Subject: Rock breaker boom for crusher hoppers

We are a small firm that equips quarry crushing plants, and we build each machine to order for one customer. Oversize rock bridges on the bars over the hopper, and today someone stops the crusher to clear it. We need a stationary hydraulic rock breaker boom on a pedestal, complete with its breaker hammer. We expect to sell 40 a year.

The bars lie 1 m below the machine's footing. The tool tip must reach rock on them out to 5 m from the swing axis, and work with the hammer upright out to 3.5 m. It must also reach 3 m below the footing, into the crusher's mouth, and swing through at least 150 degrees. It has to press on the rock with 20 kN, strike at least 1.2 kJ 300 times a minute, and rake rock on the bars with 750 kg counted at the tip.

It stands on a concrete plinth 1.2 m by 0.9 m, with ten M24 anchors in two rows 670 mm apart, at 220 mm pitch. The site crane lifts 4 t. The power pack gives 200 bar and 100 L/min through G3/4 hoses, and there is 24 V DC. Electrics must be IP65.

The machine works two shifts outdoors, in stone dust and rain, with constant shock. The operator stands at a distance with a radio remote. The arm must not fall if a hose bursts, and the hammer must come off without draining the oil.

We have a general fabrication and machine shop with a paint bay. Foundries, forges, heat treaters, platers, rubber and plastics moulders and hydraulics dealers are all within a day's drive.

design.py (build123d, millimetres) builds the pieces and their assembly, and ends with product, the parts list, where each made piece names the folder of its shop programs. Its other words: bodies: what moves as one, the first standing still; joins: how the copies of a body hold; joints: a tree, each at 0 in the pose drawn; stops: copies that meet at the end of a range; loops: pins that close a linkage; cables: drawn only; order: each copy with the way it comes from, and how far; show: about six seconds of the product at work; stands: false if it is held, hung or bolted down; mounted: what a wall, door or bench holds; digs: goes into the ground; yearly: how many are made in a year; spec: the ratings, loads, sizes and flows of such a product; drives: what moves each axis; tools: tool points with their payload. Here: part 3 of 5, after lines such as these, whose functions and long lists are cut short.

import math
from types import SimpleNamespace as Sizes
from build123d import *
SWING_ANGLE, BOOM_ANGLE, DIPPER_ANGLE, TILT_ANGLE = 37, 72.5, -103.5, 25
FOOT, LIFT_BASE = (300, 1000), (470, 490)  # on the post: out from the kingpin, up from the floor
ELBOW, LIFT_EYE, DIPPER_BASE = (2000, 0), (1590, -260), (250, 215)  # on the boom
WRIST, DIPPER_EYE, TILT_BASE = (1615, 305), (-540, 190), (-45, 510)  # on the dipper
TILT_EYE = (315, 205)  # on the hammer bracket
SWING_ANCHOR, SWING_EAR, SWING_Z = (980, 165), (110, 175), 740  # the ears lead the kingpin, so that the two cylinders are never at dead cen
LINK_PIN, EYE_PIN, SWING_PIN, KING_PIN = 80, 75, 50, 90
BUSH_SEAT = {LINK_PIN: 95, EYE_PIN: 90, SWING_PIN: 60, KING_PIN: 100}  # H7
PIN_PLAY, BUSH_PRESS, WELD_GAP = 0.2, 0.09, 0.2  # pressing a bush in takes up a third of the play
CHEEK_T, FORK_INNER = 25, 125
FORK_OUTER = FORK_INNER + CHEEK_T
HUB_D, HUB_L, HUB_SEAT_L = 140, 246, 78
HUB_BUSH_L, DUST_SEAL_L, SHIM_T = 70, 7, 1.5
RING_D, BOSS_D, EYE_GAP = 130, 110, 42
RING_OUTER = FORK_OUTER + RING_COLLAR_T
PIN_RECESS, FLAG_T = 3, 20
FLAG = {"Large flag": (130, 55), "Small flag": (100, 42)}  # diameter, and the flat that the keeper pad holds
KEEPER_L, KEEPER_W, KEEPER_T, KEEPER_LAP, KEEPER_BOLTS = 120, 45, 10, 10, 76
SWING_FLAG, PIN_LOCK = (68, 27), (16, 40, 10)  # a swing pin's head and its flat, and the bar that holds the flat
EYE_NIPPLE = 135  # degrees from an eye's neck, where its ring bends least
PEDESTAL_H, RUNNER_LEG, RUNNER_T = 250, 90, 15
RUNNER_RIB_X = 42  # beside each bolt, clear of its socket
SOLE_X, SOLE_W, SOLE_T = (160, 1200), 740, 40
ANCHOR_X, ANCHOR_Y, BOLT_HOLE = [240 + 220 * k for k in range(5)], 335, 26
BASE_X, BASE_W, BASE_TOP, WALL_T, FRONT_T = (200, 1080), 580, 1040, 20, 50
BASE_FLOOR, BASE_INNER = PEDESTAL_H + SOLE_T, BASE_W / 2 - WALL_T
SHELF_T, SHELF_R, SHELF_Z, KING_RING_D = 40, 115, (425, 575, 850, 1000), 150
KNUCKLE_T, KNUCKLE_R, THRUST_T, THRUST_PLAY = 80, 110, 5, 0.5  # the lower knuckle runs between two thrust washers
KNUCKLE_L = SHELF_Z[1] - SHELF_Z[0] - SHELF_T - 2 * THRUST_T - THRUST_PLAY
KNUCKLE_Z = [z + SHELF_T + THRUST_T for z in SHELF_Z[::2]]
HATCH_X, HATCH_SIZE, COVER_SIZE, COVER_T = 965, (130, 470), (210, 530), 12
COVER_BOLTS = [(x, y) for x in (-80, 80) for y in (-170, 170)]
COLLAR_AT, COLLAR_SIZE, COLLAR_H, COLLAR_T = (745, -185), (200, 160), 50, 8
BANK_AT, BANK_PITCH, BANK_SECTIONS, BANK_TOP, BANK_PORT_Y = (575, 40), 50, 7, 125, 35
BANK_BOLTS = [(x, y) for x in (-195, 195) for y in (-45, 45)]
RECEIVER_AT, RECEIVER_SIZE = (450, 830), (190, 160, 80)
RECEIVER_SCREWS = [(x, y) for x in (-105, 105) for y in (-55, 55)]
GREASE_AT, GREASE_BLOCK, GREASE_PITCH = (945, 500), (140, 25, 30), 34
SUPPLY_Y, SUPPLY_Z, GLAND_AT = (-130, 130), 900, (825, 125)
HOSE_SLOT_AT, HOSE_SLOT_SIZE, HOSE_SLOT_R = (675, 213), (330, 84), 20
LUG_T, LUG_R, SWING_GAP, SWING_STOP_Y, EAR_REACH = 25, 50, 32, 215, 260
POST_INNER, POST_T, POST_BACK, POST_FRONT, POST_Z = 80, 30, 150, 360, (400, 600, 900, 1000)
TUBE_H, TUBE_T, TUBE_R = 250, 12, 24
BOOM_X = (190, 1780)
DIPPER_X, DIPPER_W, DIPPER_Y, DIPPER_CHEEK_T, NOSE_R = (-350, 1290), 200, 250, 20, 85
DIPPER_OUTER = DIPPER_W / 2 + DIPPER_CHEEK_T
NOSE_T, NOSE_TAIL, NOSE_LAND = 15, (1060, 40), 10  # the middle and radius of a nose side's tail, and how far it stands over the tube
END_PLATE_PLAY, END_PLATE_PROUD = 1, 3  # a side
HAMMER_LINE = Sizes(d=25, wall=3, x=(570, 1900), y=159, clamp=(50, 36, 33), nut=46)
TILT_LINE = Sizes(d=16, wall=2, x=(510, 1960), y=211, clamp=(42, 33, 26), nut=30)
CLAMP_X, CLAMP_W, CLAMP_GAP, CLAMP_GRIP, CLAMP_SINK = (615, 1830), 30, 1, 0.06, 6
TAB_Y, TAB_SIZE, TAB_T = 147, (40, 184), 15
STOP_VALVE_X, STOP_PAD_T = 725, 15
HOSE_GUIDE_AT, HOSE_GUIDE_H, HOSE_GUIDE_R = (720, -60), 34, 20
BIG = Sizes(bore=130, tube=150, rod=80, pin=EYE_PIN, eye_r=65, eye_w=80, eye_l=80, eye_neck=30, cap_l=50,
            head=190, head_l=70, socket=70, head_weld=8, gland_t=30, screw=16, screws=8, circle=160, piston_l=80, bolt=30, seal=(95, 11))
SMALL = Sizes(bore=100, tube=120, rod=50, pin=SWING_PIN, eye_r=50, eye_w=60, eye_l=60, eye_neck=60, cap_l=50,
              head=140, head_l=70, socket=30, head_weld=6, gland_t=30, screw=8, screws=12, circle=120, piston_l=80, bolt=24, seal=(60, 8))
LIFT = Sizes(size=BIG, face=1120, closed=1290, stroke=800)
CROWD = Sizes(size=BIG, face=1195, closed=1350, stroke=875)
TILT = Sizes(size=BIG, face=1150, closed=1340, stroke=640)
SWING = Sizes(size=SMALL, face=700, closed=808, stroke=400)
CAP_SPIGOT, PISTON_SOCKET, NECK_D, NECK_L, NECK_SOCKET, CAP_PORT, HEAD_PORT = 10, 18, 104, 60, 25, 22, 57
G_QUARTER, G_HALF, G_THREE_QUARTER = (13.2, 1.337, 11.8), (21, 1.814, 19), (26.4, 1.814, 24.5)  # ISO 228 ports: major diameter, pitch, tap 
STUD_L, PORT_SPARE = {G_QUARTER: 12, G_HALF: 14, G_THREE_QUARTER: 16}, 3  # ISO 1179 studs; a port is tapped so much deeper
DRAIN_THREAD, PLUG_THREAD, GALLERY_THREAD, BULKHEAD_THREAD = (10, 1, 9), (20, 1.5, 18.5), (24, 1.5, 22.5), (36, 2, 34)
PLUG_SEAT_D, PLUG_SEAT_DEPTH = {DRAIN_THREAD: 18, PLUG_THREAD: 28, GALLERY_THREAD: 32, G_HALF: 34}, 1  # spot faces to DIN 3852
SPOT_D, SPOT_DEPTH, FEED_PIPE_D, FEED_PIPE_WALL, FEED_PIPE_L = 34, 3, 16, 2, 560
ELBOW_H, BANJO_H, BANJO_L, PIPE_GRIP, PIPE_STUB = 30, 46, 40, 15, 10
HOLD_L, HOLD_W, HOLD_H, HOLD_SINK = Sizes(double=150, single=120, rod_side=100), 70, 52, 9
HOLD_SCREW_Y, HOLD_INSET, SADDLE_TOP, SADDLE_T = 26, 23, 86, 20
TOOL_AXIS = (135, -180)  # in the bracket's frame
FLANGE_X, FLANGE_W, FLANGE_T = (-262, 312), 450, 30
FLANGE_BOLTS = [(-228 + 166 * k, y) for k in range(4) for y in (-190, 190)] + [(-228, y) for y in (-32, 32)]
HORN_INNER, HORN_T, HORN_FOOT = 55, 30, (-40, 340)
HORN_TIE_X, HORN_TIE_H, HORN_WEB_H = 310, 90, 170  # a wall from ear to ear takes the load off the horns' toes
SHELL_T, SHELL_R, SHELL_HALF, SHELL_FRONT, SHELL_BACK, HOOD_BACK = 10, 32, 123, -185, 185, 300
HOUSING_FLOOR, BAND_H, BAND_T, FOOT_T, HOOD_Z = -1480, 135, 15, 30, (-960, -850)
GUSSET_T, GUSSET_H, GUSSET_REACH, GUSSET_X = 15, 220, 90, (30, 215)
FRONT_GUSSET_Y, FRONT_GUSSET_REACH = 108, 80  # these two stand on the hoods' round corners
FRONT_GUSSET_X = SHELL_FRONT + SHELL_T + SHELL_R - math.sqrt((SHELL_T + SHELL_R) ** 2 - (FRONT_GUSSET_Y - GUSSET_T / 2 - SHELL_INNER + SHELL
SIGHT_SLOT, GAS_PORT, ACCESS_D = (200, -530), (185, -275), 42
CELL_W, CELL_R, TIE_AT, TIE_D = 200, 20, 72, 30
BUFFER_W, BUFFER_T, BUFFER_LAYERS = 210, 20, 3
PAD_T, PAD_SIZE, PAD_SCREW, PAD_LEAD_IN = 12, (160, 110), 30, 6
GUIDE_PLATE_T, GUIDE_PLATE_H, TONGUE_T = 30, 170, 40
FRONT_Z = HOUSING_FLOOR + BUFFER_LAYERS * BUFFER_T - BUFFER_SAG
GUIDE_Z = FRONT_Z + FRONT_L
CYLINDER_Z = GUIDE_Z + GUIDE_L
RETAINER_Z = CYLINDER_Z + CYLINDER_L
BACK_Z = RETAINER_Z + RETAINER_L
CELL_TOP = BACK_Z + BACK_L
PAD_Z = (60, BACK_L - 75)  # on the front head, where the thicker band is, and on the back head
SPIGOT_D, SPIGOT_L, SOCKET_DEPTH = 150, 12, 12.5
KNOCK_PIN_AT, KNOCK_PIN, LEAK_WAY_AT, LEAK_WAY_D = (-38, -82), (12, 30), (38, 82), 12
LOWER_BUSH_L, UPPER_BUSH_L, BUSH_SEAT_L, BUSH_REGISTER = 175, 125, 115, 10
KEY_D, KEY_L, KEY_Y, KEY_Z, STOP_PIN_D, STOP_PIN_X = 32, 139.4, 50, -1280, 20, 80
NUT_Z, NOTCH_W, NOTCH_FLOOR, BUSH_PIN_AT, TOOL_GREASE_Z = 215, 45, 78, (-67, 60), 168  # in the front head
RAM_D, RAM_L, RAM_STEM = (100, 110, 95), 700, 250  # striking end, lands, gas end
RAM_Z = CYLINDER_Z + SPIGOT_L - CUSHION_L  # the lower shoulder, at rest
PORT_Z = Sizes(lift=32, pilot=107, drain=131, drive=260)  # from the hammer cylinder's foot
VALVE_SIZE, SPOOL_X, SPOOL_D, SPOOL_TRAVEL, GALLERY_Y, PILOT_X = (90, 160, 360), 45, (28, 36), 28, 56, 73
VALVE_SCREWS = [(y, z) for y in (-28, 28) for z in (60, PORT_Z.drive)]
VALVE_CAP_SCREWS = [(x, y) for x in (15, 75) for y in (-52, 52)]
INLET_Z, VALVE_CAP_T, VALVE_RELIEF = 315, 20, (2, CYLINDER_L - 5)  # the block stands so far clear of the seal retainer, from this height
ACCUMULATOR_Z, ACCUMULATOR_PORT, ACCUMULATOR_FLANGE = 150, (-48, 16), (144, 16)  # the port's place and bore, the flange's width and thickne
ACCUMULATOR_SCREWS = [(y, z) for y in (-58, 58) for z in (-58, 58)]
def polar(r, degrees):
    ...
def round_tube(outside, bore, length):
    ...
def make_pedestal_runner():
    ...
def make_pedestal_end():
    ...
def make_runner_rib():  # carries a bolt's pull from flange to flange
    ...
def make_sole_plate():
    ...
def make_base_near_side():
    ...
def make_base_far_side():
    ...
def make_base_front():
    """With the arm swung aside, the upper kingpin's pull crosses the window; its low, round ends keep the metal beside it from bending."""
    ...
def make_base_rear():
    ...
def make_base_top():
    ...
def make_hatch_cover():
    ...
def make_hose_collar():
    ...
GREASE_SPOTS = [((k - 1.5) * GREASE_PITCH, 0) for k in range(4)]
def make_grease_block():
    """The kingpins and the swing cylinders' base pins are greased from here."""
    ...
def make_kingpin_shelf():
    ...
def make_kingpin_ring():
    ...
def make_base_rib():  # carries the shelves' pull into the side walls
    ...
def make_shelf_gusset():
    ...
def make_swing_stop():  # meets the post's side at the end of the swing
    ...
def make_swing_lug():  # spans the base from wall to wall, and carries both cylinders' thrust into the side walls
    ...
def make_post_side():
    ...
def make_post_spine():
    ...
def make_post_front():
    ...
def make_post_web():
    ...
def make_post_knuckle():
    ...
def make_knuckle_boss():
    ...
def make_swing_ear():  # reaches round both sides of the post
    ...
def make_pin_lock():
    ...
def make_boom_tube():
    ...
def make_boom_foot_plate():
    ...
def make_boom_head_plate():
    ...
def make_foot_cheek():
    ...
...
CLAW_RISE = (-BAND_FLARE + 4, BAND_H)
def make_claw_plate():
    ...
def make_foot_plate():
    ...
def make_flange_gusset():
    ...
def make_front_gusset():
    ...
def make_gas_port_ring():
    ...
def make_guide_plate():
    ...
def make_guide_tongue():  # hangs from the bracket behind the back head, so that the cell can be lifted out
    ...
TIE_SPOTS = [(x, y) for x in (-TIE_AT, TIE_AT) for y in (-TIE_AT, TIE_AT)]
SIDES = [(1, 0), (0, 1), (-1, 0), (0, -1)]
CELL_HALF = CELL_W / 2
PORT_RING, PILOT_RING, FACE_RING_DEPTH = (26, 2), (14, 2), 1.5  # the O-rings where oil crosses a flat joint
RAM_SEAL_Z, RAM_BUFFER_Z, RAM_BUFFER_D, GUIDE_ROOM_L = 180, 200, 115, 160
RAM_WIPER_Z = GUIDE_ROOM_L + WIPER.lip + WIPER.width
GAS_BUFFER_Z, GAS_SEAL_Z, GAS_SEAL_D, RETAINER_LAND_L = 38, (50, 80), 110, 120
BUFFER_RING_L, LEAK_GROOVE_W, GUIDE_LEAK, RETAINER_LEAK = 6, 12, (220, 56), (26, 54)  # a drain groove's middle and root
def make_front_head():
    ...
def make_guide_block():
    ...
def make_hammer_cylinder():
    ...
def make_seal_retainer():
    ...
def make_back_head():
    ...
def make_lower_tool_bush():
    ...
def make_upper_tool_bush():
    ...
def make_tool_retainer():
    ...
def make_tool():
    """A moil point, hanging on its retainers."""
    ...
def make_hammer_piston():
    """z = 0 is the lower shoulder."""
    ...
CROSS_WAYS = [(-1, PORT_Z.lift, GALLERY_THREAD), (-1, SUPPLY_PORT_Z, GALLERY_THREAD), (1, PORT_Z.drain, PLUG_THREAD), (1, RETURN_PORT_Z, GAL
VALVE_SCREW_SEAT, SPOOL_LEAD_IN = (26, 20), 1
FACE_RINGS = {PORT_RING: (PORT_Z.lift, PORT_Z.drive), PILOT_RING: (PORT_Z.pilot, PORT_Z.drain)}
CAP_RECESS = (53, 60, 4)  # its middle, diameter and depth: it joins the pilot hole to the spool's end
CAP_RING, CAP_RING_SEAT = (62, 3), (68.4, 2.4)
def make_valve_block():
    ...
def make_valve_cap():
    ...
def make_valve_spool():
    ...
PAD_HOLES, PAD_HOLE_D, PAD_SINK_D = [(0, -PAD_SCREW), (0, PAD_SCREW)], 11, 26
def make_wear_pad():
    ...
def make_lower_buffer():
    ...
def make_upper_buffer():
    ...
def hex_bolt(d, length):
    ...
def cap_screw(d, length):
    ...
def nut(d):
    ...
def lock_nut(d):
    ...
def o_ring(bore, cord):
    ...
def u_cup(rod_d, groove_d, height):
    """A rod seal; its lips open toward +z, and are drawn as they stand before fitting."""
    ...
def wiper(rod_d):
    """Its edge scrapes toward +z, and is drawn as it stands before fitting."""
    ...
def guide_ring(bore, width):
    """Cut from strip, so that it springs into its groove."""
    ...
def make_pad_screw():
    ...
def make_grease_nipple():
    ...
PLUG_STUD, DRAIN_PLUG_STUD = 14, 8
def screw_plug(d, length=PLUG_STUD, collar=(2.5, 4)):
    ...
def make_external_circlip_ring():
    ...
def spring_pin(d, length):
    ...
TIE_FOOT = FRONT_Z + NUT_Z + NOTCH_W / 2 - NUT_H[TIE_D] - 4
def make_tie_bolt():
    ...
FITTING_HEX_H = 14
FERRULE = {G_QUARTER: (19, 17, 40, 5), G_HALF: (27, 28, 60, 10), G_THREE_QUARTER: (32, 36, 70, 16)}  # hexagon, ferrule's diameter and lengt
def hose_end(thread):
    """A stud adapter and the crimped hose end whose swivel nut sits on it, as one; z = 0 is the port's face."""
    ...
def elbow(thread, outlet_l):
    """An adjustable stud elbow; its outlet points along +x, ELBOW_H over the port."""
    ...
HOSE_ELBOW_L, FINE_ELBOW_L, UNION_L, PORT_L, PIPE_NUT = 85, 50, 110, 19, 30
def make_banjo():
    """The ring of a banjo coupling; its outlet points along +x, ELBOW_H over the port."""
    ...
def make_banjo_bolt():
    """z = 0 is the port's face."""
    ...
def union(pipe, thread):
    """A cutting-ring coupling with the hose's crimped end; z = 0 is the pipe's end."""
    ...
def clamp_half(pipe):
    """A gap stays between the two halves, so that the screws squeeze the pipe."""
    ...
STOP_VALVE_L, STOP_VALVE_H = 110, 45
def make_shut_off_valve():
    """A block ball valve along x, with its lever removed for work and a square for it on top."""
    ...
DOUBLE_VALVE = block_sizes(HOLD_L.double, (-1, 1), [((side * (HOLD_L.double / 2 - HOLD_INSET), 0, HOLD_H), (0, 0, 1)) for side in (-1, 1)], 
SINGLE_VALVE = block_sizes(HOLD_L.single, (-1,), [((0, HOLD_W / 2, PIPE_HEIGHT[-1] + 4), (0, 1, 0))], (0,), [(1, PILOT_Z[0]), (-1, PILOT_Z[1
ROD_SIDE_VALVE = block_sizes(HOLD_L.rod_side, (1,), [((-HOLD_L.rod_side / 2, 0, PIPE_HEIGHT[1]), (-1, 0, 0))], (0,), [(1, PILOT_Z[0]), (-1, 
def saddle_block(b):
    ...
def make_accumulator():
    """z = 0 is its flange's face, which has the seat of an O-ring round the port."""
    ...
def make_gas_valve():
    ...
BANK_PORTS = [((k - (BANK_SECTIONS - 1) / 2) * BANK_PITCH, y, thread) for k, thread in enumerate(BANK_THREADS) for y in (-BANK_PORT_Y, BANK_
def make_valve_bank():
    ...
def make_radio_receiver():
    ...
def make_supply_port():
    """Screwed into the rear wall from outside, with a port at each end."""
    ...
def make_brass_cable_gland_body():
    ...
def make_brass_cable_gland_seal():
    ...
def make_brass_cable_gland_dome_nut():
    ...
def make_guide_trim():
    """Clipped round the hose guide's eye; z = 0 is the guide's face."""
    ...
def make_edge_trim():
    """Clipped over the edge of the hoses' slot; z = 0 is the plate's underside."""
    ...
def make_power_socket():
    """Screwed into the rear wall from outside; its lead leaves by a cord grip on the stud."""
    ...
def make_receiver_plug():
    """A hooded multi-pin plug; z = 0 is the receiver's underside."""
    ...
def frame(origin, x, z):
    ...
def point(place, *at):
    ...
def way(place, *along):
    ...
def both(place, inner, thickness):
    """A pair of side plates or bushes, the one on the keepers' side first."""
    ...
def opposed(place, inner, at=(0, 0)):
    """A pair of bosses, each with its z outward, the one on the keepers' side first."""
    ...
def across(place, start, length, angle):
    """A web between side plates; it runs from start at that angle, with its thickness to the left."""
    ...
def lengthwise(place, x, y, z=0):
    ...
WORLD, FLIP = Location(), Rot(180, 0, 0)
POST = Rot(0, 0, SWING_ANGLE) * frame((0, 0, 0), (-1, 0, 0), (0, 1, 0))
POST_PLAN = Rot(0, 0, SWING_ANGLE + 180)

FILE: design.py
BOOM = POST * Pos(*FOOT) * Rot(0, 0, BOOM_ANGLE)
DIPPER = BOOM * Pos(*ELBOW) * Rot(0, 0, DIPPER_ANGLE)
BRACKET = DIPPER * Pos(*WRIST) * Rot(0, 0, TILT_ANGLE)
HOUSING = BRACKET * frame((*TOOL_AXIS, 0), (-1, 0, 0), (0, 1, 0))
VALVE = HOUSING * Pos(CELL_HALF, 0, CYLINDER_Z)
ARM_AXIS, UP = way(POST, 0, 0, 1), [0, 0, 1]
NEAR_WALL = frame((0, -BASE_INNER, 0), (1, 0, 0), (0, -1, 0))
RECEIVER = NEAR_WALL * Pos(*RECEIVER_AT, WALL_T)
RECEIVER_PLUG = RECEIVER * frame((0, -RECEIVER_SIZE[1] / 2, RECEIVER_SIZE[2] / 2), (1, 0, 0), (0, -1, 0))
BANK = Pos(*BANK_AT, BASE_TOP)
COVER, CABLE_GLAND = Pos(HATCH_X, 0, BASE_TOP), Pos(*GLAND_AT, BASE_TOP)
HUBS = [POST * Pos(*FOOT), DIPPER, DIPPER * Pos(*WRIST)]
SWING_LEVELS = (SWING_Z - SWING_GAP - LUG_T, SWING_Z + SWING_GAP)


def pivot(pin, flag_name, body, place, sizes):
    return Sizes(pin=pin, flag=flag_name, body=body, place=place, length=sizes.length,
                 pad=place * Pos(FLAG[flag_name.split("-")[0]][1] + 0.5, 0, -FLAG_T))


def outside(link, at, half, keeper_angle):
    return link * Pos(*at, -half) * Rot(0, 0, keeper_angle)


PIVOTS = [pivot("Kingpin-1", "Large flag-1", "frame", Pos(0, 0, BASE_TOP) * FLIP, PINS.king),
          pivot("Kingpin-2", "Large flag-2", "frame", Pos(0, 0, SHELF_Z[0]), PINS.king),
          pivot("Link pin-1", "Small flag-1", "boom", outside(BOOM, (0, 0), RING_OUTER, -20), PINS.link),
          pivot("Link pin-2", "Small flag-2", "boom", outside(BOOM, ELBOW, RING_OUTER, 220), PINS.link),
          pivot("Link pin-3", "Small flag-3", "hammer", outside(BRACKET, (0, 0), RING_OUTER, 180), PINS.link),
          pivot("Post pin-1", "Small flag-4", "post", outside(POST, LIFT_BASE, FORK_HALF.post, 180), PINS.post),
          pivot("Boom pin-1", "Small flag-5", "boom", outside(BOOM, LIFT_EYE, FORK_OUTER, 100), PINS.boom),
          pivot("Boom pin-2", "Small flag-6", "boom", outside(BOOM, DIPPER_BASE, FORK_OUTER, 200), PINS.boom),
          pivot("Dipper pin-1", "Small flag-7", "dipper", outside(DIPPER, DIPPER_EYE, DIPPER_OUTER, 200), PINS.dipper),
          pivot("Dipper pin-2", "Small flag-8", "dipper", outside(DIPPER, TILT_BASE, DIPPER_OUTER, 270), PINS.dipper),
          pivot("Horn pin-1", "Small flag-9", "hammer", outside(BRACKET, TILT_EYE, FORK_HALF.horn, 270), PINS.horn)]


def fitted(c, name, base, eye, axis, on, moves, cap_roll, head_roll, nipples=1):
    """A cylinder between two pins; the rolls turn its ports about its axis, and nipples is the side that its eyes are greased from."""
    s, run = c.size, Vector(eye) - Vector(base)
    place = frame(base, Vector(axis).cross(run), run)
    end = place * Pos(0, 0, run.length)
    cap, head = place * Rot(0, 0, cap_roll) * Pos(0, 0, s.eye_l), place * Rot(0, 0, head_roll) * Pos(0, 0, head_at(c))
    return Sizes(c=c, name=name, on=on, moves=moves, axis=axis, length=run.length, place=place, end=end, cap=cap, head=head,
                 eyes=[pin * frame((0, -k * nipples * s.eye_w / 2, 0), (0, 0, k), (0, k * nipples, 0)) for pin, k in ((place, 1), (end, -1))],
                 barrel=place * Pos(0, 0, barrel_start(s)), rod=end * Pos(0, 0, rod_start(c)), piston=end * Pos(0, 0, piston_at(c)),
                 cap_port=cap * frame((s.tube / 2 - SPOT_DEPTH, 0, CAP_PORT), (0, 0, 1), (1, 0, 0)),
                 head_port=head * frame((s.head / 2 - SPOT_DEPTH, 0, -HEAD_PORT), (0, 0, -1), (1, 0, 0)))


RAMS = [fitted(LIFT, "lift", point(POST, *LIFT_BASE, 0), point(BOOM, *LIFT_EYE, 0), ARM_AXIS, "post", "boom", 150, -90, -1),
        fitted(CROWD, "dipper", point(BOOM, *DIPPER_BASE, 0), point(DIPPER, *DIPPER_EYE, 0), ARM_AXIS, "boom", "dipper", -20, -20),
        fitted(TILT, "tilt", point(DIPPER, *TILT_BASE, 0), point(BRACKET, *TILT_EYE, 0), ARM_AXIS, "dipper", "hammer", 45, 45)]
SWINGS = [fitted(SWING, name, [SWING_ANCHOR[0], side * SWING_ANCHOR[1], SWING_Z], point(POST_PLAN, SWING_EAR[0], -side * SWING_EAR[1], SWING_Z), UP, "frame", "post", 90, 90)
          for name, side in (("near swing", -1), ("far swing", 1))]
SWING_PINS = [plan * Pos(x, side * y, SWING_LEVELS[1] + LUG_T) for plan, (x, y), near in ((WORLD, SWING_ANCHOR, -1), (POST_PLAN, SWING_EAR, 1)) for side in (near, -near)]


def outlet(elbow_place, length):
    """The mouth of an elbow, with z pointing out of it."""
    return elbow_place * frame((length, 0, ELBOW_H), (0, 0, 1), (1, 0, 0))


def mouth(place, thread):
    return place * Pos(0, 0, FITTING_HEX_H + FERRULE[thread][2])


def saddled(name, b, port_place, legs):
    """A block at the far end of the pipe that leaves a port. legs: the way that the fitting in each of its own ports points."""
    r, pipe_l = next((r, length) for place, r, length in CYLINDER_PORTS if place is port_place)
    place = port_place * Pos(PIPE_ENDS_L + pipe_l + b.length / 2, 0, SADDLE_TOP - r) * Rot(0, 0, 180 * (r == PORT_R.head))
    return Sizes(name=name, place=place, saddles=[place * frame((x - SADDLE_T / 2, 0, -SADDLE_TOP), (0, 0, 1), (1, 0, 0)) for x in b.saddles],
                 screws=[place * Pos(x, y, HOLD_H - HOLD_SINK) for x in b.saddles for y in (-HOLD_SCREW_Y, HOLD_SCREW_Y)],
                 ports=[place * frame(at, leg, outward) for (_, at, outward), leg in zip(b.ports, legs)])


CYLINDER_PORTS = [port for r, lengths in zip(RAMS, ((SHORT_PIPE_L, FEED_PIPE_L), (CAP_PIPE_L, FEED_PIPE_L), (FEED_PIPE_L, SHORT_PIPE_L)))
                  for port in zip((r.cap_port, r.head_port), (PORT_R.cap, PORT_R.head), lengths)]
BLOCKS = [saddled("Single holding valve-1", SINGLE_VALVE, RAMS[0].cap_port, [(1, 0, 0), (0, *polar(1, 192)), (0, *polar(1, 180))]),
          saddled("Rod-side holding valve-1", ROD_SIDE_VALVE, RAMS[0].head_port, [(0, 1, 0), (0, *polar(1, -40)), (0, *polar(1, -25))]),
          saddled("Double holding valve-1", DOUBLE_VALVE, RAMS[1].cap_port, [(-1, 0, 0), (*polar(1, 210), 0)]),
          saddled("Double holding valve-2", DOUBLE_VALVE, RAMS[2].cap_port, [(-1, 0, 0), (*polar(1, -30), 0)])]
CYLINDER_PIPES = {size: [outlet(place, BANJO_L - PIPE_GRIP) for place, _, length in CYLINDER_PORTS if length == size] for size in (FEED_PIPE_L, CAP_PIPE_L, SHORT_PIPE_L)}
CYLINDER_ELBOWS = [*BLOCKS[2].ports, *BLOCKS[3].ports, *(place for r in SWINGS for place in (r.cap_port, r.head_port))]
LIFT_ENDS = [block.ports[0] for block in BLOCKS[:2]]
GREASE = Pos(GREASE_AT[0], -BASE_W / 2 - GREASE_BLOCK[1] / 2, GREASE_AT[1])
GREASE_ENDS = [GREASE * Pos(x, y, 0) * FLIP for x, y in GREASE_SPOTS]
FINE_ELBOWS = [*(p.place * Pos(0, 0, p.length) for p in PIVOTS[:2]), *(place * Pos(0, 0, PIN_LOCK[2]) * Rot(0, 0, turn) for place, turn in zip(SWING_PINS, (115, -115))),
               *(block.ports[k] for k in (1, 2) for block in BLOCKS[:2])]
PIPE_SPOTS = [(pipe, side * (FORK_OUTER + TAB_T + pipe.clamp[1] / 2)) for side in (-1, 1) for pipe in BOOM_LINES]  # hammer, tilt; near, far
PIPE_FEET = [lengthwise(BOOM, pipe.x[0], pipe.y, z) * FLIP for pipe, z in PIPE_SPOTS]
PIPE_HEADS = [lengthwise(BOOM, pipe.x[1], pipe.y, z) for pipe, z in PIPE_SPOTS]
TABS = [BOOM * frame((x, TAB_Y, side * FORK_OUTER), (side, 0, 0), (0, 0, side)) for side in (-1, 1) for x in CLAMP_X]


def clamp_halves(pipe):
    return [place * Pos(0, pipe.y - TAB_Y, TAB_T + z) * turn for z, turn in ((0, WORLD), (pipe.clamp[1], FLIP)) for place in TABS]


VALVE_PADS = [DIPPER * frame((STOP_VALVE_X, DIPPER_Y, side * DIPPER_W / 2), (1, 0, 0), (0, 0, side)) for side in (-1, 1)]
HOSE_GUIDE = DIPPER * frame((HOSE_GUIDE_AT[0], DIPPER_TOP, HOSE_GUIDE_AT[1]), (0, 0, -1), (1, 0, 0))
STOP_VALVES = [place * Pos(0, 0, STOP_PAD_T) for place in VALVE_PADS]
STOP_OUTLETS = [place * frame((STOP_VALVE_L / 2, 0, STOP_VALVE_H / 2), (0, 0, 1), (1, 0, 0)) for place in STOP_VALVES]
STOP_INLETS = [place * frame((-STOP_VALVE_L / 2, 0, STOP_VALVE_H / 2), (0, -side, 0.35), (-1, 0, 0)) for side, place in zip((-1, 1), STOP_VALVES)]
HAMMER_PORTS = [VALVE * frame((VALVE_SIZE[0], y, INLET_Z), (0, 0, 1), (1, 0, 0)) for y in (-GALLERY_Y, GALLERY_Y)]
BANK_ENDS = {thread: [BANK * Pos(x, y, BANK_TOP) for x, y, kind in BANK_PORTS if kind == thread] for thread in FERRULE}
SUPPLY_ENDS = [frame((BASE_X[1] - WALL_T, y, SUPPLY_Z), (0, 1, 0), (-1, 0, 0)) for y in SUPPLY_Y]
SUPPLY_PORTS = [frame((BASE_X[1], y, SUPPLY_Z), (0, 1, 0), (1, 0, 0)) for y in SUPPLY_Y]
POWER_SOCKET = frame((BASE_X[1], 0, SUPPLY_Z), (0, 1, 0), (1, 0, 0))
PADS = [HOUSING * frame((x * CELL_HALF, y * CELL_HALF, z), (-y, x, 0), (x, y, 0)) for z in (FRONT_Z + PAD_Z[0], BACK_Z + PAD_Z[1]) for x, y in SIDES]
GUIDE_FACE = CELL_HALF + PAD_T + 1
PLUGS = {PLUG_THREAD: [VALVE * Pos(PILOT_X, 0, PLUG_SEAT_DEPTH) * FLIP], GALLERY_THREAD: [VALVE * Pos(SPOOL_X, y, PLUG_SEAT_DEPTH) * FLIP for y in (-GALLERY_Y, GALLERY_Y)]}
for side, z, size in CROSS_WAYS:
    PLUGS[size].append(VALVE * frame((SPOOL_X, side * (VALVE_SIZE[1] / 2 - PLUG_SEAT_DEPTH), z), (1, 0, 0), (0, side, 0)))
STOP_PINS = [HOUSING * frame((x, -CELL_HALF, z), (1, 0, 0), (0, 1, 0)) for x, z in ((-STOP_PIN_X, KEY_Z), (STOP_PIN_X, KEY_Z), (BUSH_PIN_AT[0], FRONT_Z + BUSH_PIN_AT[1]))]
NIPPLES = [*(p.place * Pos(0, 0, p.length) for p in PIVOTS[2:5]), *(eye * frame(NIPPLE_SEAT, (0, 0, 1), (*NIPPLE_WAY, 0)) for r in RAMS for eye in r.eyes),
           *(place * Pos(0, 0, PIN_LOCK[2]) for place in SWING_PINS[2:]), *(GREASE * Pos(x, y, GREASE_BLOCK[2]) for x, y in GREASE_SPOTS),
           HOUSING * frame((CELL_HALF, 0, FRONT_Z + TOOL_GREASE_Z), (0, 0, 1), (1, 0, 0))]
DRAIN_PLUGS = [HOUSING * frame((LEAK_WAY_AT[0], CELL_HALF - PLUG_SEAT_DEPTH, z), (1, 0, 0), (0, 1, 0)) for z in (GUIDE_Z + GUIDE_LEAK[0], CYLINDER_Z + PORT_Z.drain, RETAINER_Z + RETAINER_LEAK[0])]
ACCUMULATOR = VALVE * frame((VALVE_SIZE[0], 0, ACCUMULATOR_Z), (0, 1, 0), (1, 0, 0))
GUIDE_PLATES = [(-1, HOUSING_FLOOR + GUIDE_PLATE_H / 2), (1, HOUSING_FLOOR + GUIDE_PLATE_H / 2), (-1, BACK_Z + PAD_Z[1])]


def facing(place, x, z=0, side=1):
    """A plate that stands square to x, with its thickness toward side."""
    return place * frame((x, 0, z), (0, side, 0), (side, 0, 0))


def leaning(x, z, rise):
    return HOUSING * frame((x, 0, z), (0, -1, 0), (-rise[1], 0, rise[0])) * Pos(0, math.hypot(*rise) / 2, 0)


if __name__ == "__main__":
    runner, pedestal_end, shelf, king_ring, rib = make_pedestal_runner(), make_pedestal_end(), make_kingpin_shelf(), make_kingpin_ring(), make_base_rib()
    shelf_gusset, swing_stop, swing_lug, post_side, post_web = make_shelf_gusset(), make_swing_stop(), make_swing_lug(), make_post_side(), make_post_web()
    knuckle, knuckle_boss, swing_ear, hub, fork_ring = make_post_knuckle(), make_knuckle_boss(), make_swing_ear(), make_hub(), make_fork_ring()
    post_boss, boom_boss, dipper_boss, horn_boss = make_post_boss(), make_boom_boss(), make_dipper_boss(), make_horn_boss()
    foot_cheek, head_cheek, clamp_tab, boom_pipe, tilt_pipe = make_foot_cheek(), make_head_cheek(), make_clamp_tab(), make_boom_pipe(), make_tilt_pipe()
    runner_rib, pin_lock, thrust_washer, horn_tie = make_runner_rib(), make_pin_lock(), make_thrust_washer(), make_horn_tie()
    end_plate, dipper_cheek, nose_side, valve_pad = make_dipper_end_plate(), make_dipper_cheek(), make_nose_side(), make_valve_pad()
    bracket_ear, bracket_horn, gas_ring = make_bracket_ear(), make_bracket_horn(), make_gas_port_ring()
    flange_gusset, front_gusset, guide_plate, wear_pad = make_flange_gusset(), make_front_gusset(), make_guide_plate(), make_wear_pad()
    kingpin, link_pin, boom_pin, dipper_pin, swing_pin = make_kingpin(), make_link_pin(), make_boom_pin(), make_dipper_pin(), make_swing_pin()

    large_flag, small_flag, keeper_pad, keeper, shim = make_large_flag(), make_small_flag(), make_keeper_pad(), make_keeper(), make_shim()
    king_bush, link_bush, eye_bush, swing_bush = make_kingpin_bush(), make_link_bush(), make_cylinder_bush(), make_swing_bush()
    eye, cap, head, gland, piston, neck = make_cylinder_eye(), make_cylinder_cap(), make_cylinder_head(), make_cylinder_gland(), make_cylinder_piston(), make_rod_neck()
    swing_eye, swing_cap, swing_head, swing_gland = make_swing_eye(), make_swing_cap(), make_swing_head(), make_swing_gland()
    swing_piston, swing_barrel, swing_rod = make_swing_piston(), make_swing_barrel(), make_swing_rod()
    feed_pipe, short_pipe, saddle = make_feed_pipe(), make_short_pipe(), make_valve_saddle()
    lower_buffer, upper_buffer, tool_retainer = make_lower_buffer(), make_upper_buffer(), make_tool_retainer()

    bolt_m24, flange_bolt, nut_m24, washer_m24, bolt_m12 = hex_bolt(24, 100), hex_bolt(24, 110), lock_nut(24), round_tube(44, 25, 4), hex_bolt(12, 25)
    clamp_screw, accumulator_screw, pipe_clamp, tilt_clamp = cap_screw(6, 40), cap_screw(12, 30), clamp_half(HAMMER_LINE), clamp_half(TILT_LINE)
    gland_screw, swing_gland_screw, screw_m8, valve_screw = cap_screw(16, 55), cap_screw(8, 45), cap_screw(8, 20), cap_screw(16, 90)
    piston_bolt, swing_piston_bolt, stop_screw, cap_bolt = cap_screw(30, 80), cap_screw(24, 70), cap_screw(8, 55), hex_bolt(12, 35)
    tie_bolt, tie_nut, tie_washer, pad_screw, stop_pin = make_tie_bolt(), nut(TIE_D), round_tube(56, 31, 4), make_pad_screw(), spring_pin(STOP_PIN_D, CELL_W)
    nipple, plug, circlip, dust_seal = make_grease_nipple(), screw_plug(PLUG_THREAD[0]), make_external_circlip_ring(), u_cup(LINK_PIN - PIN_PLAY, BUSH_SEAT[LINK_PIN], DUST_SEAL_L)
    fine_end, small_end, large_end, stop_valve = hose_end(G_QUARTER), hose_end(G_HALF), hose_end(G_THREE_QUARTER), make_shut_off_valve()
    fine_elbow, small_elbow, large_elbow = elbow(G_QUARTER, FINE_ELBOW_L), elbow(G_HALF, HOSE_ELBOW_L), elbow(G_THREE_QUARTER, HOSE_ELBOW_L)
    banjo, banjo_bolt, double_valve = make_banjo(), make_banjo_bolt(), saddle_block(DOUBLE_VALVE)
    pipe_union, tilt_union = union(HAMMER_LINE, G_THREE_QUARTER), union(TILT_LINE, G_HALF)
    knock_pin, drain_plug = spring_pin(*KNOCK_PIN), screw_plug(DRAIN_THREAD[0], DRAIN_PLUG_STUD, (2, 3))
    spigot_ring, port_ring, pilot_ring = o_ring(SPIGOT_D - 5, 3), o_ring(*PORT_RING), o_ring(*PILOT_RING)
    gas_seal, gallery_plug, supply_port = u_cup(RAM_D[2], GAS_SEAL_D, 10), screw_plug(GALLERY_THREAD[0]), make_supply_port()
    big, small = (Sizes(wiper=wiper(s.rod), seal=u_cup(s.rod, s.seal[0], s.seal[1] - 1), guide=guide_ring(s.rod, GUIDE_RING_W),
                        wear=guide_ring(s.bore - 2 * GUIDE_RING_T, WEAR_RING_W), piston=round_tube(s.bore + 2, s.bore - 2 * PISTON_SEAL_T, PISTON_SEAL_W),
                        gland_ring=o_ring(s.bore - 2 * GLAND_RING.depth, GLAND_RING.cord), back_up=round_tube(s.bore, s.bore - 2 * GLAND_RING.depth, GLAND_RING.back_up),
                        rod_ring=o_ring(s.rod - 1, ROD_RING.cord)) for s in (BIG, SMALL))

    assembly = Compound(children=[
        *[frame((SOLE_X[0], side * (SOLE_W / 2 - RUNNER_LEG), PEDESTAL_H / 2), (0, 0, -side), (1, 0, 0)) * runner for side in (-1, 1)],  # Pedestal runner
        *[facing(WORLD, x, PEDESTAL_H / 2) * pedestal_end for x in (SOLE_X[0] + 20, SOLE_X[1] - 20 - RUNNER_T)],  # Pedestal end
        *[frame((x + RUNNER_RIB_X - side * RUNNER_T / 2, side * (SOLE_W / 2 - RUNNER_LEG + RUNNER_T), PEDESTAL_H / 2), (0, side, 0), (side, 0, 0)) * runner_rib for side in (-1, 1) for x in ANCHOR_X],  # Runner rib
        Pos(0, 0, PEDESTAL_H) * make_sole_plate(),  # Sole plate-1
        NEAR_WALL * make_base_near_side(),  # Base near side-1
        NEAR_WALL * Pos(0, 0, WALL_T - BASE_W) * make_base_far_side(),  # Base far side-1
        facing(WORLD, BASE_X[0]) * make_base_front(),  # Base front-1
        facing(WORLD, BASE_X[1] - WALL_T) * make_base_rear(),  # Base rear-1
        Pos(0, 0, BASE_TOP - WALL_T) * make_base_top(),  # Base top-1
        COVER * make_hatch_cover(),  # Hatch cover-1
        Pos(*COLLAR_AT, BASE_TOP) * make_hose_collar(),  # Hose collar-1
        GREASE * make_grease_block(),  # Grease block-1
        *[Pos(0, 0, z) * shelf for z in SHELF_Z],  # Kingpin shelf
        *[Pos(0, 0, z) * king_ring for z in SHELF_Z],  # Kingpin ring
        *[Pos(BASE_X[0] + FRONT_T, 0, z) * rib for z in (SHELF_Z[1], SHELF_Z[2] + WALL_T)],  # Base rib
        *[frame((BASE_X[0], y + WALL_T / 2, BASE_FLOOR), (1, 0, 0), (0, -1, 0)) * shelf_gusset for y in (-100, 100)],  # Shelf gusset
        *[frame((BASE_X[0], y + SHELF_T / 2, SHELF_Z[0] + SHELF_T), (1, 0, 0), (0, -1, 0)) * swing_stop for y in (-SWING_STOP_Y, SWING_STOP_Y)],  # Swing stop
        *[Pos(SWING_ANCHOR[0], 0, z) * swing_lug for z in SWING_LEVELS],  # Swing lug
        *[Pos(x, y, BASE_FLOOR) * bolt_m24 for x in ANCHOR_X for y in (-ANCHOR_Y, ANCHOR_Y)],  # Sole bolt
        *[Pos(x, y, PEDESTAL_H - RUNNER_T) * FLIP * washer_m24 for x in ANCHOR_X for y in (-ANCHOR_Y, ANCHOR_Y)],  # Sole washer
        *[Pos(x, y, PEDESTAL_H - RUNNER_T - 4) * FLIP * nut_m24 for x in ANCHOR_X for y in (-ANCHOR_Y, ANCHOR_Y)],  # Sole nut
        *[COVER * Pos(x, y, COVER_T) * bolt_m12 for x, y in COVER_BOLTS],  # Cover bolt
        BANK * make_valve_bank(),  # Valve bank-1
        *[BANK * Pos(x, y, 12) * bolt_m12 for x, y in BANK_BOLTS],  # Bank bolt, thread lock
        RECEIVER * make_radio_receiver(),  # Radio receiver-1
        RECEIVER_PLUG * make_receiver_plug(),  # Receiver plug-1
        POWER_SOCKET * make_power_socket(),  # Power socket-1
        *[place * supply_port for place in SUPPLY_PORTS],  # Supply port
        CABLE_GLAND * make_brass_cable_gland_body(),  # Cable gland body-1
        CABLE_GLAND * make_brass_cable_gland_seal(),  # Cable gland seal-1
        CABLE_GLAND * make_brass_cable_gland_dome_nut(),  # Cable gland nut-1
        Pos(*HOSE_SLOT_AT, BASE_TOP - WALL_T) * make_edge_trim(),  # Edge trim-1
        *[RECEIVER * Pos(x, y, 5) * screw_m8 for x, y in RECEIVER_SCREWS],  # Receiver screw

        *[place * post_side for place in both(POST, POST_INNER, POST_T)],  # Post side
        across(POST, (POST_BACK + POST_T, POST_Z[0]), POST_Z[3] - POST_Z[0], 90) * make_post_spine(),  # Post spine-1
        across(POST, (POST_FRONT, POST_Z[1]), POST_Z[2] - POST_Z[1], 90) * make_post_front(),  # Post front-1
        *[across(POST, (POST_BACK + POST_T, z), POST_FRONT - WALL_T - POST_BACK - POST_T, 0) * post_web for z in (POST_Z[1], POST_Z[2] - WALL_T)],  # Post web
        *[POST_PLAN * Pos(0, 0, z + (KNUCKLE_L - KNUCKLE_T) / 2) * knuckle for z in KNUCKLE_Z],  # Post knuckle
        *[POST_PLAN * Pos(0, 0, z) * knuckle_boss for z in KNUCKLE_Z],  # Knuckle boss
        *[POST_PLAN * Pos(0, 0, z) * king_bush for z in KNUCKLE_Z],  # Kingpin bush
        *[POST_PLAN * Pos(0, 0, z) * swing_ear for z in SWING_LEVELS],  # Swing ear
        *[place * post_boss for place in opposed(POST, EYE_GAP, LIFT_BASE)],  # Post boss
        *[Pos(0, 0, z) * thrust_washer for z in (KNUCKLE_Z[0] - THRUST_T, KNUCKLE_Z[0] + KNUCKLE_L)],  # Thrust washer

        lengthwise(BOOM, BOOM_X[0], 0) * make_boom_tube(),  # Boom tube-1
        lengthwise(BOOM, BOOM_X[0] - TUBE_T, 0) * make_boom_foot_plate(),  # Boom foot plate-1
        lengthwise(BOOM, BOOM_X[1], -25) * make_boom_head_plate(),  # Boom head plate-1
        *[place * foot_cheek for place in both(BOOM, FORK_INNER, CHEEK_T)],  # Foot cheek
        *[place * head_cheek for place in both(BOOM, FORK_INNER, CHEEK_T)],  # Head cheek
        *[place * boom_boss for at in (LIFT_EYE, DIPPER_BASE) for place in opposed(BOOM, EYE_GAP, at)],  # Boom boss
        *[place * clamp_tab for place in TABS],  # Clamp tab
        *[place * pipe_clamp for place in clamp_halves(HAMMER_LINE)],  # Pipe clamp
        *[place * tilt_clamp for place in clamp_halves(TILT_LINE)],  # Tilt clamp
        *[place * Pos(x, pipe.y - TAB_Y + y, TAB_T + pipe.clamp[1] - CLAMP_SINK) * clamp_screw for place in TABS for pipe in BOOM_LINES for x, y in clamp_screws(pipe)],  # Clamp bolt, thread lock
        *[place * FLIP * boom_pipe for place in PIPE_FEET[::2]],  # Boom pipe
        *[place * FLIP * tilt_pipe for place in PIPE_FEET[1::2]],  # Tilt pipe
        *[place * pipe_union for place in PIPE_FEET[::2] + PIPE_HEADS[::2]],  # Pipe union
        *[place * tilt_union for place in PIPE_FEET[1::2] + PIPE_HEADS[1::2]],  # Tilt union

        lengthwise(DIPPER, DIPPER_X[0], DIPPER_Y) * make_dipper_tube(),  # Dipper tube-1
        *[lengthwise(DIPPER, x, DIPPER_Y + END_PLATE_PLAY) * end_plate for x in END_PLATE_X],  # Dipper end plate
        *[place * dipper_cheek for place in both(DIPPER, DIPPER_W / 2, DIPPER_CHEEK_T)],  # Dipper cheek
        *[place * nose_side for place in both(DIPPER, DIPPER_W / 2, NOSE_T)],  # Nose side
        across(DIPPER, NOSE_TOP_START, *NOSE_TOP) * make_nose_top(),  # Nose top-1
        across(DIPPER, NOSE_BOTTOM_START, *NOSE_BOTTOM) * Rot(0, 180, 0) * make_nose_bottom(),  # Nose bottom-1
        across(DIPPER, ELBOW_WEB_START, *ELBOW_WEB) * make_elbow_web(),  # Elbow web-1
        *[place * dipper_boss for at in (DIPPER_EYE, TILT_BASE) for place in opposed(DIPPER, EYE_GAP, at)],  # Dipper boss
        *[place * valve_pad for place in VALVE_PADS],  # Valve pad
        *[place * stop_valve for place in STOP_VALVES],  # Shut-off valve
        *[place * Pos(x, y, STOP_VALVE_H) * stop_screw for place in STOP_VALVES for x, y in STOP_VALVE_SCREWS],  # Shut-off screw, thread lock
        HOSE_GUIDE * make_hose_guide(),  # Hose guide-1
        HOSE_GUIDE * Pos(0, HOSE_GUIDE_H, 0) * make_guide_trim(),  # Guide trim-1

        *[place * Pos(0, 0, -HUB_L / 2) * hub for place in HUBS],  # Hub
        *[place * link_bush for at in HUBS for place in both(at, HUB_L / 2 - HUB_SEAT_L, HUB_BUSH_L)],  # Link bush
        *[at * turn * Pos(0, 0, HUB_L / 2 - HUB_SEAT_L + HUB_BUSH_L) * dust_seal for at in HUBS for turn in (FLIP, WORLD)],  # Dust seal
        *[place * shim for at in HUBS for place in both(at, HUB_L / 2 + 0.2, SHIM_T)],  # Shim
        *[place * fork_ring for at in (BOOM, BOOM * Pos(*ELBOW), BRACKET) for place in opposed(at, FORK_INNER)],  # Fork ring
        *[p.place * kingpin for p in PIVOTS[:2]],  # Kingpin
        *[p.place * link_pin for p in PIVOTS[2:5]],  # Link pin
        PIVOTS[5].place * make_post_pin(),  # Post pin-1
        *[p.place * boom_pin for p in PIVOTS[6:8]],  # Boom pin
        *[p.place * dipper_pin for p in PIVOTS[8:10]],  # Dipper pin
        PIVOTS[10].place * make_horn_pin(),  # Horn pin-1
        *[p.place * Pos(0, 0, -FLAG_T) * large_flag for p in PIVOTS[:2]],  # Large flag
        *[p.place * Pos(0, 0, -FLAG_T) * small_flag for p in PIVOTS[2:]],  # Small flag
        *[p.pad * keeper_pad for p in PIVOTS],  # Keeper pad
        *[p.pad * Pos(0, 0, -KEEPER_T) * keeper for p in PIVOTS],  # Keeper
        *[p.pad * Pos(x, y, -KEEPER_T) * FLIP * bolt_m12 for p in PIVOTS for x, y in KEEPER_HOLES],  # Keeper bolt, thread lock
        *[place * swing_pin for place in SWING_PINS],  # Swing pin
        *[place * Pos(SWING_FLAG[1] + 0.5 + PIN_LOCK[0] / 2, 0, 0) * pin_lock for place in SWING_PINS],  # Pin lock
        *[place * Pos(0, 0, -SWING_PIN_GRIP - 2.1) * circlip for place in SWING_PINS],  # Circlip
        *[place * nipple for place in NIPPLES],  # Grease nipple

        RAMS[0].barrel * make_lift_barrel(),  # Lift barrel-1
        RAMS[1].barrel * make_dipper_barrel(),  # Dipper barrel-1
        RAMS[2].barrel * make_tilt_barrel(),  # Tilt barrel-1
        RAMS[0].rod * make_lift_rod(),  # Lift rod-1
        RAMS[1].rod * make_dipper_rod(),  # Dipper rod-1
        RAMS[2].rod * make_tilt_rod(),  # Tilt rod-1
        RAMS[2].piston * Pos(0, 0, BIG.piston_l) * make_stop_tube(),  # Stop tube-1
        *[place * eye for r in RAMS for place in r.eyes],  # Cylinder eye
        *[place * Rot(0, 0, EYE_NIPPLE) * eye_bush for r in RAMS for place in r.eyes],  # Cylinder bush
        *[r.cap * cap for r in RAMS],  # Cylinder cap
        *[r.head * head for r in RAMS],  # Cylinder head
        *[r.head * gland for r in RAMS],  # Cylinder gland
        *[r.head * Pos(x, y, BIG.gland_t) * gland_screw for r in RAMS for x, y in gland_screws(BIG)],  # Cylinder gland screw
        *[r.head * Pos(0, 0, GLAND_SEATS.wiper) * big.wiper for r in RAMS],  # Cylinder wiper
        *[r.head * Pos(0, 0, GLAND_SEATS.seal + BIG.seal[1]) * FLIP * big.seal for r in RAMS],  # Cylinder rod seal
        *[r.head * Pos(0, 0, GLAND_SEATS.guide) * big.guide for r in RAMS],  # Cylinder guide ring
        *[r.head * Pos(0, 0, GLAND_SEATS.ring) * big.gland_ring for r in RAMS],  # Cylinder gland O-ring
        *[r.head * Pos(0, 0, BACK_UP_Z) * big.back_up for r in RAMS],  # Cylinder back-up ring
        *[r.piston * piston for r in RAMS],  # Cylinder piston
        *[r.piston * Pos(0, 0, PISTON_SEAL_Z) * big.piston for r in RAMS],  # Cylinder piston seal
        *[r.piston * Pos(0, 0, z) * big.wear for r in RAMS for z in WEAR_RING_Z],  # Cylinder wear ring
        *[r.rod * Pos(0, 0, ROD_RING.z) * big.rod_ring for r in RAMS],  # Cylinder rod O-ring
        *[r.piston * Pos(0, 0, BIG.bolt + 2) * FLIP * piston_bolt for r in RAMS],  # Cylinder piston bolt, thread lock
        *[r.end * Pos(0, 0, -BIG.eye_l) * FLIP * neck for r in RAMS],  # Rod neck
        *[place * banjo for place, _, _ in CYLINDER_PORTS],  # Banjo
        *[place * banjo_bolt for place, _, _ in CYLINDER_PORTS],  # Banjo bolt
        *[place * feed_pipe for place in CYLINDER_PIPES[FEED_PIPE_L]],  # Feed pipe
        *[place * short_pipe for place in CYLINDER_PIPES[SHORT_PIPE_L]],  # Short pipe
        CYLINDER_PIPES[CAP_PIPE_L][0] * make_cap_pipe(),  # Cap pipe-1
        *[place * saddle for block in BLOCKS for place in block.saddles],  # Valve saddle
        BLOCKS[0].place * saddle_block(SINGLE_VALVE),  # Single holding valve-1
        BLOCKS[1].place * saddle_block(ROD_SIDE_VALVE),  # Rod-side holding valve-1
        *[block.place * double_valve for block in BLOCKS[2:]],  # Double holding valve
        *[place * stop_screw for block in BLOCKS for place in block.screws],  # Saddle screw, thread lock

        *[r.barrel * swing_barrel for r in SWINGS],  # Swing barrel
        *[r.rod * swing_rod for r in SWINGS],  # Swing rod
        *[place * swing_eye for r in SWINGS for place in r.eyes],  # Swing eye
        *[place * swing_bush for r in SWINGS for place in r.eyes],  # Swing bush
        *[r.cap * swing_cap for r in SWINGS],  # Swing cap
        *[r.head * swing_head for r in SWINGS],  # Swing head
        *[r.head * swing_gland for r in SWINGS],  # Swing gland
        *[r.head * Pos(x, y, SMALL.gland_t) * swing_gland_screw for r in SWINGS for x, y in gland_screws(SMALL)],  # Swing gland screw
        *[r.head * Pos(0, 0, GLAND_SEATS.wiper) * small.wiper for r in SWINGS],  # Swing wiper
        *[r.head * Pos(0, 0, GLAND_SEATS.seal + SMALL.seal[1]) * FLIP * small.seal for r in SWINGS],  # Swing rod seal
        *[r.head * Pos(0, 0, GLAND_SEATS.guide) * small.guide for r in SWINGS],  # Swing guide ring
        *[r.head * Pos(0, 0, GLAND_SEATS.ring) * small.gland_ring for r in SWINGS],  # Swing gland O-ring
        *[r.head * Pos(0, 0, BACK_UP_Z) * small.back_up for r in SWINGS],  # Swing back-up ring
        *[r.piston * swing_piston for r in SWINGS],  # Swing piston
        *[r.piston * Pos(0, 0, PISTON_SEAL_Z) * small.piston for r in SWINGS],  # Swing piston seal
        *[r.piston * Pos(0, 0, z) * small.wear for r in SWINGS for z in WEAR_RING_Z],  # Swing wear ring
        *[r.rod * Pos(0, 0, ROD_RING.z) * small.rod_ring for r in SWINGS],  # Swing rod O-ring
        *[r.piston * Pos(0, 0, SMALL.bolt + 2) * FLIP * swing_piston_bolt for r in SWINGS],  # Swing piston bolt, thread lock

        *[place * fine_end for place in GREASE_ENDS],  # Fine hose end
        *[place * fine_elbow for place in FINE_ELBOWS],  # Fine hose elbow
        *[place * small_end for place in BANK_ENDS[G_HALF] + LIFT_ENDS],  # Small hose end
        *[place * large_end for place in BANK_ENDS[G_THREE_QUARTER] + SUPPLY_ENDS + STOP_OUTLETS + HAMMER_PORTS],  # Large hose end
        *[place * small_elbow for place in CYLINDER_ELBOWS],  # Small hose elbow
        *[place * large_elbow for place in STOP_INLETS],  # Large hose elbow

        HOUSING * make_bracket_flange(),  # Bracket flange-1
        *[place * bracket_ear for place in both(BRACKET, FORK_INNER, CHEEK_T)],  # Bracket ear
        *[place * bracket_horn for place in both(BRACKET, HORN_INNER, HORN_T)],  # Bracket horn
        *[place * horn_boss for place in opposed(BRACKET, EYE_GAP, TILT_EYE)],  # Horn boss
        across(BRACKET, (HORN_TIE_X, BRACKET_FLOOR), HORN_WEB_H, 90) * make_horn_web(),  # Horn web-1
        *[across(BRACKET * Pos(0, 0, side * (FORK_INNER - HORN_TIE_W / 2)), (HORN_TIE_X, BRACKET_FLOOR), HORN_TIE_H, 90) * horn_tie for side in (-1, 1)],  # Horn tie
        facing(HOUSING, GUIDE_FACE, -100) * make_guide_tongue(),  # Guide tongue-1
        HOUSING * Pos(0, 0, -FLANGE_T) * make_housing_flange(),  # Housing flange-1
        *[HOUSING * Pos(x, y, z) * washer_m24 for z in (FLANGE_T, -FLANGE_T - 4) for x, y in FLANGE_BOLTS],  # Flange washer
        *[HOUSING * Pos(x, y, FLANGE_T + 4) * Rot(0, 0, 30) * flange_bolt for x, y in FLANGE_BOLTS],  # Flange bolt
        *[HOUSING * Pos(x, y, -FLANGE_T - 4) * FLIP * nut_m24 for x, y in FLANGE_BOLTS],  # Flange nut
        HOUSING * make_near_shell(),  # Near shell-1
        HOUSING * make_far_shell(),  # Far shell-1
        HOUSING * make_near_hood(),  # Near hood-1
        HOUSING * make_far_hood(),  # Far hood-1
        HOUSING * make_near_band(),  # Near band-1
        HOUSING * make_far_band(),  # Far band-1
        facing(HOUSING, SHELL_BACK - SHELL_T) * make_lower_back(),  # Lower back-1
        leaning(SHELL_BACK, HOOD_Z[0], HOOD_RISE) * make_hood_slope(),  # Hood slope-1
        facing(HOUSING, HOOD_BACK - SHELL_T) * make_upper_back(),  # Upper back-1
        leaning(SHELL_BACK + BAND_FLARE + 6, HOUSING_FLOOR + 1, CLAW_RISE) * make_claw_plate(),  # Claw plate-1
        HOUSING * Pos(0, 0, HOUSING_FLOOR - FOOT_T) * make_foot_plate(),  # Foot plate-1
        *[HOUSING * frame((x - side * GUSSET_T / 2, side * SHELL_HALF, -FLANGE_T), (0, side, 0), (side, 0, 0)) * flange_gusset for side in (-1, 1) for x in GUSSET_X],  # Flange gusset
        *[HOUSING * frame((FRONT_GUSSET_X, side * FRONT_GUSSET_Y - GUSSET_T / 2, -FLANGE_T), (-1, 0, 0), (0, 1, 0)) * front_gusset for side in (-1, 1)],  # Front gusset
        *[HOUSING * frame((GAS_PORT[0], side * SHELL_HALF, GAS_PORT[1]), (1, 0, 0), (0, side, 0)) * gas_ring for side in (-1, 1)],  # Gas port ring
        facing(HOUSING, HOOD_BACK, CYLINDER_Z + ACCUMULATOR_Z) * gas_ring,  # Gas port ring-3
        *[facing(HOUSING, side * GUIDE_FACE, z, side) * guide_plate for side, z in GUIDE_PLATES],  # Guide plate
        *[HOUSING * Pos(0, 0, HOUSING_FLOOR + k * BUFFER_T) * lower_buffer for k in range(BUFFER_LAYERS)],  # Lower buffer
        *[HOUSING * Pos(0, 0, CELL_TOP + k * BUFFER_T) * upper_buffer for k in range(BUFFER_LAYERS)],  # Upper buffer
        *[place * wear_pad for place in PADS],  # Wear pad
        *[place * Pos(x, y, PAD_T - 1.8) * pad_screw for place in PADS for x, y in PAD_HOLES],  # Pad screw, thread lock

        HOUSING * Pos(0, 0, FRONT_Z) * make_front_head(),  # Front head-1

        HOUSING * Pos(0, 0, GUIDE_Z) * make_guide_block(),  # Guide block-1
        HOUSING * Pos(0, 0, CYLINDER_Z) * make_hammer_cylinder(),  # Hammer cylinder-1
        HOUSING * Pos(0, 0, RETAINER_Z) * make_seal_retainer(),  # Seal retainer-1
        HOUSING * Pos(0, 0, BACK_Z) * make_back_head(),  # Back head-1
        *[HOUSING * Pos(x, y, TIE_FOOT) * tie_bolt for x, y in TIE_SPOTS],  # Tie bolt
        *[HOUSING * Rot(0, 0, math.degrees(math.atan2(y, x))) * Pos(math.hypot(x, y), 0, z) * tie_nut for z in (TIE_FOOT + 4, CELL_TOP + 4) for x, y in TIE_SPOTS],  # Tie nut
        *[HOUSING * Pos(x, y, CELL_TOP) * tie_washer for x, y in TIE_SPOTS],  # Tie washer
        *[HOUSING * Pos(0, 0, z) * spigot_ring for z in (CYLINDER_Z + 5.5, RETAINER_Z - 5.5, BACK_Z + 5.5)],  # Spigot O-ring
        *[HOUSING * Pos(*KNOCK_PIN_AT, z - KNOCK_PIN[1] / 2) * knock_pin for z in (GUIDE_Z, CYLINDER_Z, RETAINER_Z, BACK_Z)],  # Knock pin
        *[HOUSING * Pos(*LEAK_WAY_AT, z - FACE_RING_DEPTH / 2) * pilot_ring for z in (CYLINDER_Z, RETAINER_Z)],  # Drain O-ring
        *[place * drain_plug for place in DRAIN_PLUGS],  # Drain plug
        HOUSING * Pos(0, 0, FRONT_Z + BUSH_SEAT_L - LOWER_BUSH_L) * make_lower_tool_bush(),  # Lower tool bush-1
        HOUSING * Pos(0, 0, GUIDE_Z - BUSH_SEAT_L) * make_upper_tool_bush(),  # Upper tool bush-1
        *[HOUSING * frame((-KEY_L / 2, y, KEY_Z), (0, 1, 0), (1, 0, 0)) * tool_retainer for y in (-KEY_Y, KEY_Y)],  # Tool retainer
        *[place * stop_pin for place in STOP_PINS],  # Stop pin
        HOUSING * make_tool(),  # Tool-1
        HOUSING * Pos(0, 0, RAM_Z) * make_hammer_piston(),  # Hammer piston-1
        HOUSING * Pos(0, 0, GUIDE_Z + RAM_BUFFER_Z) * u_cup(RAM_D[0], RAM_BUFFER_D, BUFFER_RING_L),  # Lower buffer ring-1
        HOUSING * Pos(0, 0, RETAINER_Z + GAS_BUFFER_Z + BUFFER_RING_L + 0.3) * FLIP * u_cup(RAM_D[2], GAS_SEAL_D, BUFFER_RING_L),  # Upper buffer ring-1
        HOUSING * Pos(0, 0, GUIDE_Z + RAM_SEAL_Z) * u_cup(RAM_D[0], 120, 12),  # Piston oil seal-1
        HOUSING * Pos(0, 0, GUIDE_Z + RAM_WIPER_Z) * FLIP * wiper(RAM_D[0]),  # Piston wiper-1
        *[HOUSING * Pos(0, 0, RETAINER_Z + z) * turn * gas_seal for z, turn in ((GAS_SEAL_Z[0] + 11, FLIP), (GAS_SEAL_Z[1], WORLD))],  # Piston gas seal
        HOUSING * frame((CELL_HALF - PLUG_SEAT_DEPTH, 0, GAS_PORT[1]), (0, 0, 1), (1, 0, 0)) * make_gas_valve(),  # Gas valve-1
        VALVE * make_valve_block(),  # Valve block-1
        VALVE * Pos(0, 0, VALVE_SIZE[2]) * make_valve_cap(),  # Valve cap-1
        VALVE * Pos(SPOOL_X, 0, VALVE_SIZE[2] + CAP_RECESS[2] - SPOOL_TRAVEL) * make_valve_spool(),  # Valve spool-1
        VALVE * Pos(CAP_RECESS[0], 0, VALVE_SIZE[2] + 1.2) * o_ring(*CAP_RING),  # Valve cap O-ring-1
        *[VALVE * Pos(x, y, VALVE_SIZE[2] + VALVE_CAP_T) * cap_bolt for x, y in VALVE_CAP_SCREWS],  # Valve cap bolt, thread lock
        *[VALVE * frame((VALVE_SIZE[0] - VALVE_SCREW_SEAT[1], y, z), (0, 0, 1), (1, 0, 0)) * valve_screw for y, z in VALVE_SCREWS],  # Valve screw, thread lock
        *[facing(VALVE, FACE_RING_DEPTH / 2, z) * port_ring for z in FACE_RINGS[PORT_RING]],  # Port O-ring
        *[facing(VALVE, FACE_RING_DEPTH / 2, z) * pilot_ring for z in FACE_RINGS[PILOT_RING]],  # Pilot O-ring
        *[place * plug for place in PLUGS[PLUG_THREAD]],  # Screw plug
        *[place * gallery_plug for place in PLUGS[GALLERY_THREAD]],  # Gallery plug
        ACCUMULATOR * make_accumulator(),  # Accumulator-1
        ACCUMULATOR * Pos(ACCUMULATOR_PORT[0], 0, FACE_RING_DEPTH / 2) * port_ring,  # Port O-ring-3
        *[ACCUMULATOR * Pos(x, y, ACCUMULATOR_FLANGE[1]) * accumulator_screw for x, y in ACCUMULATOR_SCREWS],  # Accumulator screw, thread lock
    ])


# ---------------------------------------------------------------- the product
RED, BLACK, GREY, ZINC, BARE = "#e02a34 paint", "#1e1e22 paint", "#56595e paint", "zinc steel", "steel"
S355, CRMO, CASE = "structural steel S355", "alloy steel 42CrMo4", "case-hardening steel 16MnCr5"


def made(material, finish, *names):
    return {name: {"folder": name.lower().replace(" ", "_").replace("-", "_"), "material": material, "finish": finish} for name in names}


def bought(what, material=None, finish=None, grams=None, *threads):
    entry = {"bought": what, "material": material, "finish": finish, "grams": grams, "threads": list(threads)}
    return {key: value for key, value in entry.items() if value}


def thread(male, size, start, end):
    return {"male": male, "d": size[0], "pitch": size[1], "from": list(start), "to": list(end)}


def stud(size, length=None):
    return thread(True, size, (0, 0, 0), (0, 0, -(length or STUD_L[size])))


def guide_band(width, use):
    return {**bought(f"guide band {width} x {GUIDE_RING_T}, cut from the roll for a {use}", "PTFE", "brown plastic"), "flexible": True}


def rod_wiper(d):
    return bought(f"rod wiper {d} x {d + 2 * WIPER.depth} x {WIPER.width}/{WIPER.height}, polyurethane", "TPU", "black rubber")
